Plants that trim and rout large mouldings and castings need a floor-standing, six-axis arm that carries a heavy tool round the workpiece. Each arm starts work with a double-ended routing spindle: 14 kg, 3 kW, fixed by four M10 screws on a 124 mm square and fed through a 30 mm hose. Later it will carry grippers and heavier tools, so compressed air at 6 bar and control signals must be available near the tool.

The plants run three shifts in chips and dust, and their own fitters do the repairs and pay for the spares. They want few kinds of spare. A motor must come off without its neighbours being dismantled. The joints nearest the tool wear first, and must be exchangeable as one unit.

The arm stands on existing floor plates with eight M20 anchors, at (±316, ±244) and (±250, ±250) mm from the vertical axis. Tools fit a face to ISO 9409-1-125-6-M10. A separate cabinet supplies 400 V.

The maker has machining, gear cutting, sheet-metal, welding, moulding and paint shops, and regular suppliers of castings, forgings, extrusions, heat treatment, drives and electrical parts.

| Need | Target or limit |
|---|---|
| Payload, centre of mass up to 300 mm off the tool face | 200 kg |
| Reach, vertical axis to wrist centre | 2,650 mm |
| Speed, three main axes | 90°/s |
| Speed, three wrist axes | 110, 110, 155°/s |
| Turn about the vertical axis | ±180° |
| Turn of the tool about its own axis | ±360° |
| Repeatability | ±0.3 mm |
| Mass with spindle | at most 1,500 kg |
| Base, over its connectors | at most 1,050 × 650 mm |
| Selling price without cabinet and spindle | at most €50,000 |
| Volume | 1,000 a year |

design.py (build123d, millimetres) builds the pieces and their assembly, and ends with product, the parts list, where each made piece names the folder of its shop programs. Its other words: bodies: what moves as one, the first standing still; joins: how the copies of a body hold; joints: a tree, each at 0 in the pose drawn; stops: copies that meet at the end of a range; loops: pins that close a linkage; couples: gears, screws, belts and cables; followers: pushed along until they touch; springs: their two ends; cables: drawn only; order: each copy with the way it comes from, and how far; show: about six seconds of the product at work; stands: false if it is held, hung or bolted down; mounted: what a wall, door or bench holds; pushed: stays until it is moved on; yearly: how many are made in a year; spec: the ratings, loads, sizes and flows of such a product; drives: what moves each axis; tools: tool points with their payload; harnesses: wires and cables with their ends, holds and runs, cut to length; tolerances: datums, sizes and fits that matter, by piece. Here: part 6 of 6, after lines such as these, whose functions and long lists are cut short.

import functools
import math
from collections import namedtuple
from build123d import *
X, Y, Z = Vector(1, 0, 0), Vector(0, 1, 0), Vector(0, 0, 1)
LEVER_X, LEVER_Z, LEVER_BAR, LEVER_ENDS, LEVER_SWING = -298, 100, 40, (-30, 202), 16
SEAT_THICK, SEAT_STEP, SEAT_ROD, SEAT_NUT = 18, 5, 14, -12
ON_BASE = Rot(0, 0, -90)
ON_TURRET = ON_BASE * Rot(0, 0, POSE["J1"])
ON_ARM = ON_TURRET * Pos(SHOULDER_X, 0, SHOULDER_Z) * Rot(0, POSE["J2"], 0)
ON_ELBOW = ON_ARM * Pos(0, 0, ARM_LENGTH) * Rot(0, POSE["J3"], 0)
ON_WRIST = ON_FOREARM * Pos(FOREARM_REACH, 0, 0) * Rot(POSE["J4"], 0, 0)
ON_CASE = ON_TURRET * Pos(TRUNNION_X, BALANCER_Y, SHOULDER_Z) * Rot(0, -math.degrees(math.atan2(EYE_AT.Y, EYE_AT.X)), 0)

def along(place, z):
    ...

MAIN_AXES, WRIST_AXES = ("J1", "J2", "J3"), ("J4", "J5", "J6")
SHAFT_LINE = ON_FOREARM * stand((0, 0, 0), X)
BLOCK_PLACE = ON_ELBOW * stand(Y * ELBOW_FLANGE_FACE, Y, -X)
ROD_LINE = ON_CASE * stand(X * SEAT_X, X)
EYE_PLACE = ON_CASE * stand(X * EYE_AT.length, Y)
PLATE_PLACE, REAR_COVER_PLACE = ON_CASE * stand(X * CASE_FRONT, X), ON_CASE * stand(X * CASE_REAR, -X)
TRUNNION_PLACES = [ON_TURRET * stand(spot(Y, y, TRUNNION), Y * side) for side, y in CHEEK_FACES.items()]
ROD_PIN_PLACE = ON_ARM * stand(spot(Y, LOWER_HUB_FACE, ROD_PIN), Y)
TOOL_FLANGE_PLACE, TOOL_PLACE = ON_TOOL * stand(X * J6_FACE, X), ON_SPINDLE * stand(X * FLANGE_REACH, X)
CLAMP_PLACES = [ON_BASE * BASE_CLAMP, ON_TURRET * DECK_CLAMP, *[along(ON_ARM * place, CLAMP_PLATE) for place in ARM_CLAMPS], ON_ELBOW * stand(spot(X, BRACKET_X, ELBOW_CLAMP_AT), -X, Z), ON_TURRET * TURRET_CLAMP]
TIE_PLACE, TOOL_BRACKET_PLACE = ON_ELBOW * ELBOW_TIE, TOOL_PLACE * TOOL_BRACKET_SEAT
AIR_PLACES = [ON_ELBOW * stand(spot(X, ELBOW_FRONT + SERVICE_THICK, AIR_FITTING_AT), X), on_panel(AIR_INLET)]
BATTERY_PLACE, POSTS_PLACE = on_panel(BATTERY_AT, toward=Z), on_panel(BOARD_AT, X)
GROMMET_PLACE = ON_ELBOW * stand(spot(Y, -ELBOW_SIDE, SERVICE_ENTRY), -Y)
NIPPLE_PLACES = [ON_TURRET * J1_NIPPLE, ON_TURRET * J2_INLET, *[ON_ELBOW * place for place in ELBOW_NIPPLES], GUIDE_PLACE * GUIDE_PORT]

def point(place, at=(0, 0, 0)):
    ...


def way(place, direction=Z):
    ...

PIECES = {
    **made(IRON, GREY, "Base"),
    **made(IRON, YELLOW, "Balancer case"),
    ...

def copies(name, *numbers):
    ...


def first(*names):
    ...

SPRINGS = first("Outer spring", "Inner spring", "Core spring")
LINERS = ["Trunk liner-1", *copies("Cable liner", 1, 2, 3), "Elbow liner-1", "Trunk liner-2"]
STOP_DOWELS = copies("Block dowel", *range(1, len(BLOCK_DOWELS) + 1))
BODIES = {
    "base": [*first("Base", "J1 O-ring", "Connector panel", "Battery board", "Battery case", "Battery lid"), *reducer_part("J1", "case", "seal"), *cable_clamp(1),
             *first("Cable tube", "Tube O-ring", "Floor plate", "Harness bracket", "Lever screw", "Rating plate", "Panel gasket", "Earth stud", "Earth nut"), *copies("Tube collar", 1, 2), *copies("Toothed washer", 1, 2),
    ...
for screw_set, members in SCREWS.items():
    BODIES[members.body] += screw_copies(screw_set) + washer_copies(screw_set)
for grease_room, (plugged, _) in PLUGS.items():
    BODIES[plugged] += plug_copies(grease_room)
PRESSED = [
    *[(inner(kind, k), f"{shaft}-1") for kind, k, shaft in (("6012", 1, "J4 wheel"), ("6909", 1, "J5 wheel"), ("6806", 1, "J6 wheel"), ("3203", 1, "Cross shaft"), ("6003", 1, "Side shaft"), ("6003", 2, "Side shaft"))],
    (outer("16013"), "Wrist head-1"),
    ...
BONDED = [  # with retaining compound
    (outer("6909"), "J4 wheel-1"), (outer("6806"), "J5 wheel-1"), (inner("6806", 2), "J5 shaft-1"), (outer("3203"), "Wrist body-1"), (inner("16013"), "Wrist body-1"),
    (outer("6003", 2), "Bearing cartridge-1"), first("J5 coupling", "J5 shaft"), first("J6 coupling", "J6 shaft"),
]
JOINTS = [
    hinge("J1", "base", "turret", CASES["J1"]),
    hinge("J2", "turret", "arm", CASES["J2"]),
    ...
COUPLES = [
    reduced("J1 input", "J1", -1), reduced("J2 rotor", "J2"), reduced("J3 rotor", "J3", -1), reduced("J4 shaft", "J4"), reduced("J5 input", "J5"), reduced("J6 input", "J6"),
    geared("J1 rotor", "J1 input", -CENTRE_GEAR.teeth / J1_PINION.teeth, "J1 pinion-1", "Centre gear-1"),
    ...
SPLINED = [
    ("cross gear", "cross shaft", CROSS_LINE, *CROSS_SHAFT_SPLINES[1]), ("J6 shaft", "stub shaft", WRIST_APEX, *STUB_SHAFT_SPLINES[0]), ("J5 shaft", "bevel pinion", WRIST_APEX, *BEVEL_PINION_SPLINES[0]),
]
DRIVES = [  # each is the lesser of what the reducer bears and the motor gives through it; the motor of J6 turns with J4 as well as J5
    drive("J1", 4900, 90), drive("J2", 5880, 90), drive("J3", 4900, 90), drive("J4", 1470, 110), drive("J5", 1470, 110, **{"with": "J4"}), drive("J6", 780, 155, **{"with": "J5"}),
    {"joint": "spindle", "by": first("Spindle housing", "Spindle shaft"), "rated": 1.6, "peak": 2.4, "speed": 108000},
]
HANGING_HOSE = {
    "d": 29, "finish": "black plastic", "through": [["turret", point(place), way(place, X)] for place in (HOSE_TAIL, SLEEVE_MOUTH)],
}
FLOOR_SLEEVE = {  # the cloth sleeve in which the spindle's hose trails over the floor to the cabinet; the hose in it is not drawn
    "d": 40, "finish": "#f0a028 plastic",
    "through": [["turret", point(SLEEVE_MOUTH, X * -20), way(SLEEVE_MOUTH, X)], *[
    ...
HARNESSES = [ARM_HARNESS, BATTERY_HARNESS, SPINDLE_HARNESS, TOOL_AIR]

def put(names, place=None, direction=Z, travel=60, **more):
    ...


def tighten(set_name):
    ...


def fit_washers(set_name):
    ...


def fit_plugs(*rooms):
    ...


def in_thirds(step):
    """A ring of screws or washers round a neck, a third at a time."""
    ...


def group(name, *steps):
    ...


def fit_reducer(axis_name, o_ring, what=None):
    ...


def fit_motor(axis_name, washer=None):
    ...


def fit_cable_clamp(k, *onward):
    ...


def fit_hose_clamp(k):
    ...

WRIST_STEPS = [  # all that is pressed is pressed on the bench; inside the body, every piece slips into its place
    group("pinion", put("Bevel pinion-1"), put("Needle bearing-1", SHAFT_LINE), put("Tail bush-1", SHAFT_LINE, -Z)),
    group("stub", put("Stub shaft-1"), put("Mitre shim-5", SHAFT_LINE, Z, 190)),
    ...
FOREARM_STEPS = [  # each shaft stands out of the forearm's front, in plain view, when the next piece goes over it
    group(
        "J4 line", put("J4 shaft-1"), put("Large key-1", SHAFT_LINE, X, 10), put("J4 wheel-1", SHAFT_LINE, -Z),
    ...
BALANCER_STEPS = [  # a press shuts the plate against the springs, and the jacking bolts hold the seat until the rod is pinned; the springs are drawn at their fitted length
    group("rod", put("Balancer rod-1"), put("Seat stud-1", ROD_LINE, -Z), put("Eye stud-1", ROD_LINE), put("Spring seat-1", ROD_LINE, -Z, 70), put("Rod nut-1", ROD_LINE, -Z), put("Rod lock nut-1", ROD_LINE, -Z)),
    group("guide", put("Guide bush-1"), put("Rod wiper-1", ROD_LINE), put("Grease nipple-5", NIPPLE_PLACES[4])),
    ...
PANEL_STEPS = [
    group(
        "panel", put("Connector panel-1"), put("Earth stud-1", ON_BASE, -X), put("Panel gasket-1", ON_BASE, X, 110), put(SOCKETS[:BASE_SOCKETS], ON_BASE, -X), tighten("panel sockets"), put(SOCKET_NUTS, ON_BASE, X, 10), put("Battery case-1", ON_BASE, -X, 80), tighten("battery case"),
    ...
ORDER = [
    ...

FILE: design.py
    group(
        "elbow", put("Elbow housing-1"), *fit_reducer("J3", "J3 O-ring-1"), put("Grease nipple-3", NIPPLE_PLACES[2]), put("Grease nipple-4", NIPPLE_PLACES[3]),
        *fit_plugs("gearbox"), put("Grommet-1", GROMMET_PLACE, Z, 20), put("Stop block-1", BLOCK_PLACE), tighten("stop block"), put(STOP_DOWELS, BLOCK_PLACE),
        put(copies("Crush pad", 1, 2), BLOCK_PLACE), tighten("crush pad 1"), tighten("crush pad 2"),
        put("Motor guard-1", ON_ELBOW), tighten("motor guard"), put("Tie bridge-1", ON_ELBOW), tighten("tie"), put("Elbow bracket-1", ON_ELBOW, X), tighten("elbow bracket"),
    ),
    put("@elbow", ON_ARM, -Y, 200), tighten("J3 carrier M16"), tighten("J3 carrier M12"), *fit_motor("J3"),
    *WRIST_STEPS, *FOREARM_STEPS, put("Forearm O-ring-3", SHAFT_LINE), put("@forearm", SHAFT_LINE, Z, 150), *in_thirds(fit_washers("forearm")), *in_thirds(tighten("forearm")),
    *[step for k, name in enumerate(WRIST_AXES) for step in fit_motor(name, f"Small end washer-{k + 1}")],
    put(copies("Clamp plate", 1, 2), ON_ARM, Y), tighten("clamp plates"),
    group("bracket", put("Harness bracket-1"), put(LINERS[0], CLAMP_PLACES[0]), put("Cable strap-1", CLAMP_PLACES[0], Z, 70), tighten("strap 1")),
    put("@bracket", ON_BASE, -X, 350), tighten("harness bracket"),
    *fit_cable_clamp(6, way(ON_TURRET, Z * 180), way(ON_TURRET, Y * -420)), *[step for k in (2, 3, 4, 5) for step in fit_cable_clamp(k)],  # each split liner is closed round the harness before its strap is screwed down
    put("Toothed washer-1", ON_BASE, -X), tighten("earth"),
    *PANEL_STEPS, put("@panel", ON_BASE, -X, 120), tighten("panel left"), tighten("panel right"), put("@services", ON_ELBOW, X, 30), tighten("service panel"),
    put("Cable cover-1", ON_ARM, Y, 80), tighten("cable cover"), put(first("Lower hose bar", "Upper hose bar"), ON_ARM, Y, 80), tighten("hose bars"),
    *BALANCER_STEPS, put("@balancer", path=[way(ON_CASE, X * -110), way(ON_CASE, Vector(-400, 0, 400))]),
    put("Trunnion pin-1", TRUNNION_PLACES[0]), tighten("trunnion 1"), put("Trunnion pin-2", TRUNNION_PLACES[1]), tighten("trunnion 2"), put("Rod pin-1", ROD_PIN_PLACE, Z, 160), tighten("rod pin"),
    put("Balancer cover-1", ROD_LINE, -Z), tighten("balancer cover"), *fit_plugs("trunnions", "rod pin"), put("Cable guide-1", ON_TURRET, Y), tighten("cable guide"),
    put(copies("Cell", 1, 2, 3, 4), BATTERY_PLACE, Z, 70), put("Battery lid-1", BATTERY_PLACE), tighten("battery lid"),
    put("Spindle adapter-1", TOOL_PLACE), tighten("adapter"), put(first("Spindle housing", "Spindle nose", "Spindle shaft", "Spindle plug"), TOOL_PLACE), tighten("spindle"),
    put("Wrist bracket-1", ON_WRIST, Y), tighten("wrist bracket"), put("Tool bracket-1", TOOL_BRACKET_PLACE), tighten("tool bracket"), *[step for k in range(1, 8) for step in fit_hose_clamp(k)],
]

product = {
    "name": "Six-axis heavy payload arm with routing spindle",
    "yearly": 1000,
    "pieces": PIECES,
    "bodies": BODIES,
    "joins": [[a, b, "press"] for a, b in PRESSED] + [[a, b, "glue"] for a, b in (*BONDED, first("Rating plate", "Base"), first("Panel gasket", "Connector panel"))],
    "joints": JOINTS,
    "loops": [{"between": ["rod", "arm"], "at": point(EYE_PLACE), "axis": way(EYE_PLACE)},
              *[{"between": [hub, shaft], "at": point(line, (spline.module * spline.teeth / 2, 0, z + spline.wide / 2)), "axis": way(line)} for hub, shaft, line, spline, z in SPLINED]],
    "followers": [{"joint": "stop lever", "between": first("Stop lever", "Turntable"), "pushed": True}],
    "stops": [{"joint": "stop lever", "at": at, "between": first("Stop lever", "Base")} for at in (-2 * LEVER_SWING, 0)],
    "couples": COUPLES,
    "springs": [{"copy": spring, "from": ["rod", point(along(ROD_LINE, k * SEAT_STEP))], "to": ["balancer", point(along(PLATE_PLACE, -4))]} for k, spring in enumerate(SPRINGS)],
    "drives": DRIVES,
    "tools": [{"on": "Tool flange-1", "at": point(TOOL_PLACE), "payload_kg": 200}],
    "harnesses": HARNESSES,
    "cables": [HANGING_HOSE, FLOOR_SLEEVE],
    "tolerances": {"together": [["Elbow housing", "Stop block"], ["Wrist head", "Bearing cartridge"]]},
    "order": ORDER,
    "show": [
        {"move": {"J1": -35, "J2": 62, "J3": -42, "J4": -12, "J5": -19, "J6": 12, "spindle": 720}, "seconds": 1.8},
        {"move": {"J1": 25, "J2": 62, "J3": -42, "J4": -12, "J5": -19, "J6": 12, "spindle": 2160}, "seconds": 1.6, "steady": True},
        {"move": {"J1": 25, "J2": 56, "J3": -52, "J4": 78, "J5": -60, "J6": -78, "spindle": 2700}, "seconds": 1},
        {"move": {"J1": 15, "J2": 56, "J3": -52, "J4": 78, "J5": 70, "J6": -78, "spindle": 3240}, "seconds": 1.4},
        {"move": {"J1": 0, "J2": 0, "J3": 0, "J4": 0, "J5": 0, "J6": 0, "spindle": 3600}, "seconds": 1.8},
    ],
    "stands": False,
    "mounted": ["Base-1"],
    "spec": {
        "grams": 1240000 + 18000,  # the robot, and an estimate for spindle, adapter and hose
        "flows": [{"of": "air", "bar": 6, "in": point(AIR_PLACES[1], Z * 24), "out": point(AIR_PLACES[0], Z * 24), "bore": 5}],
    },
}
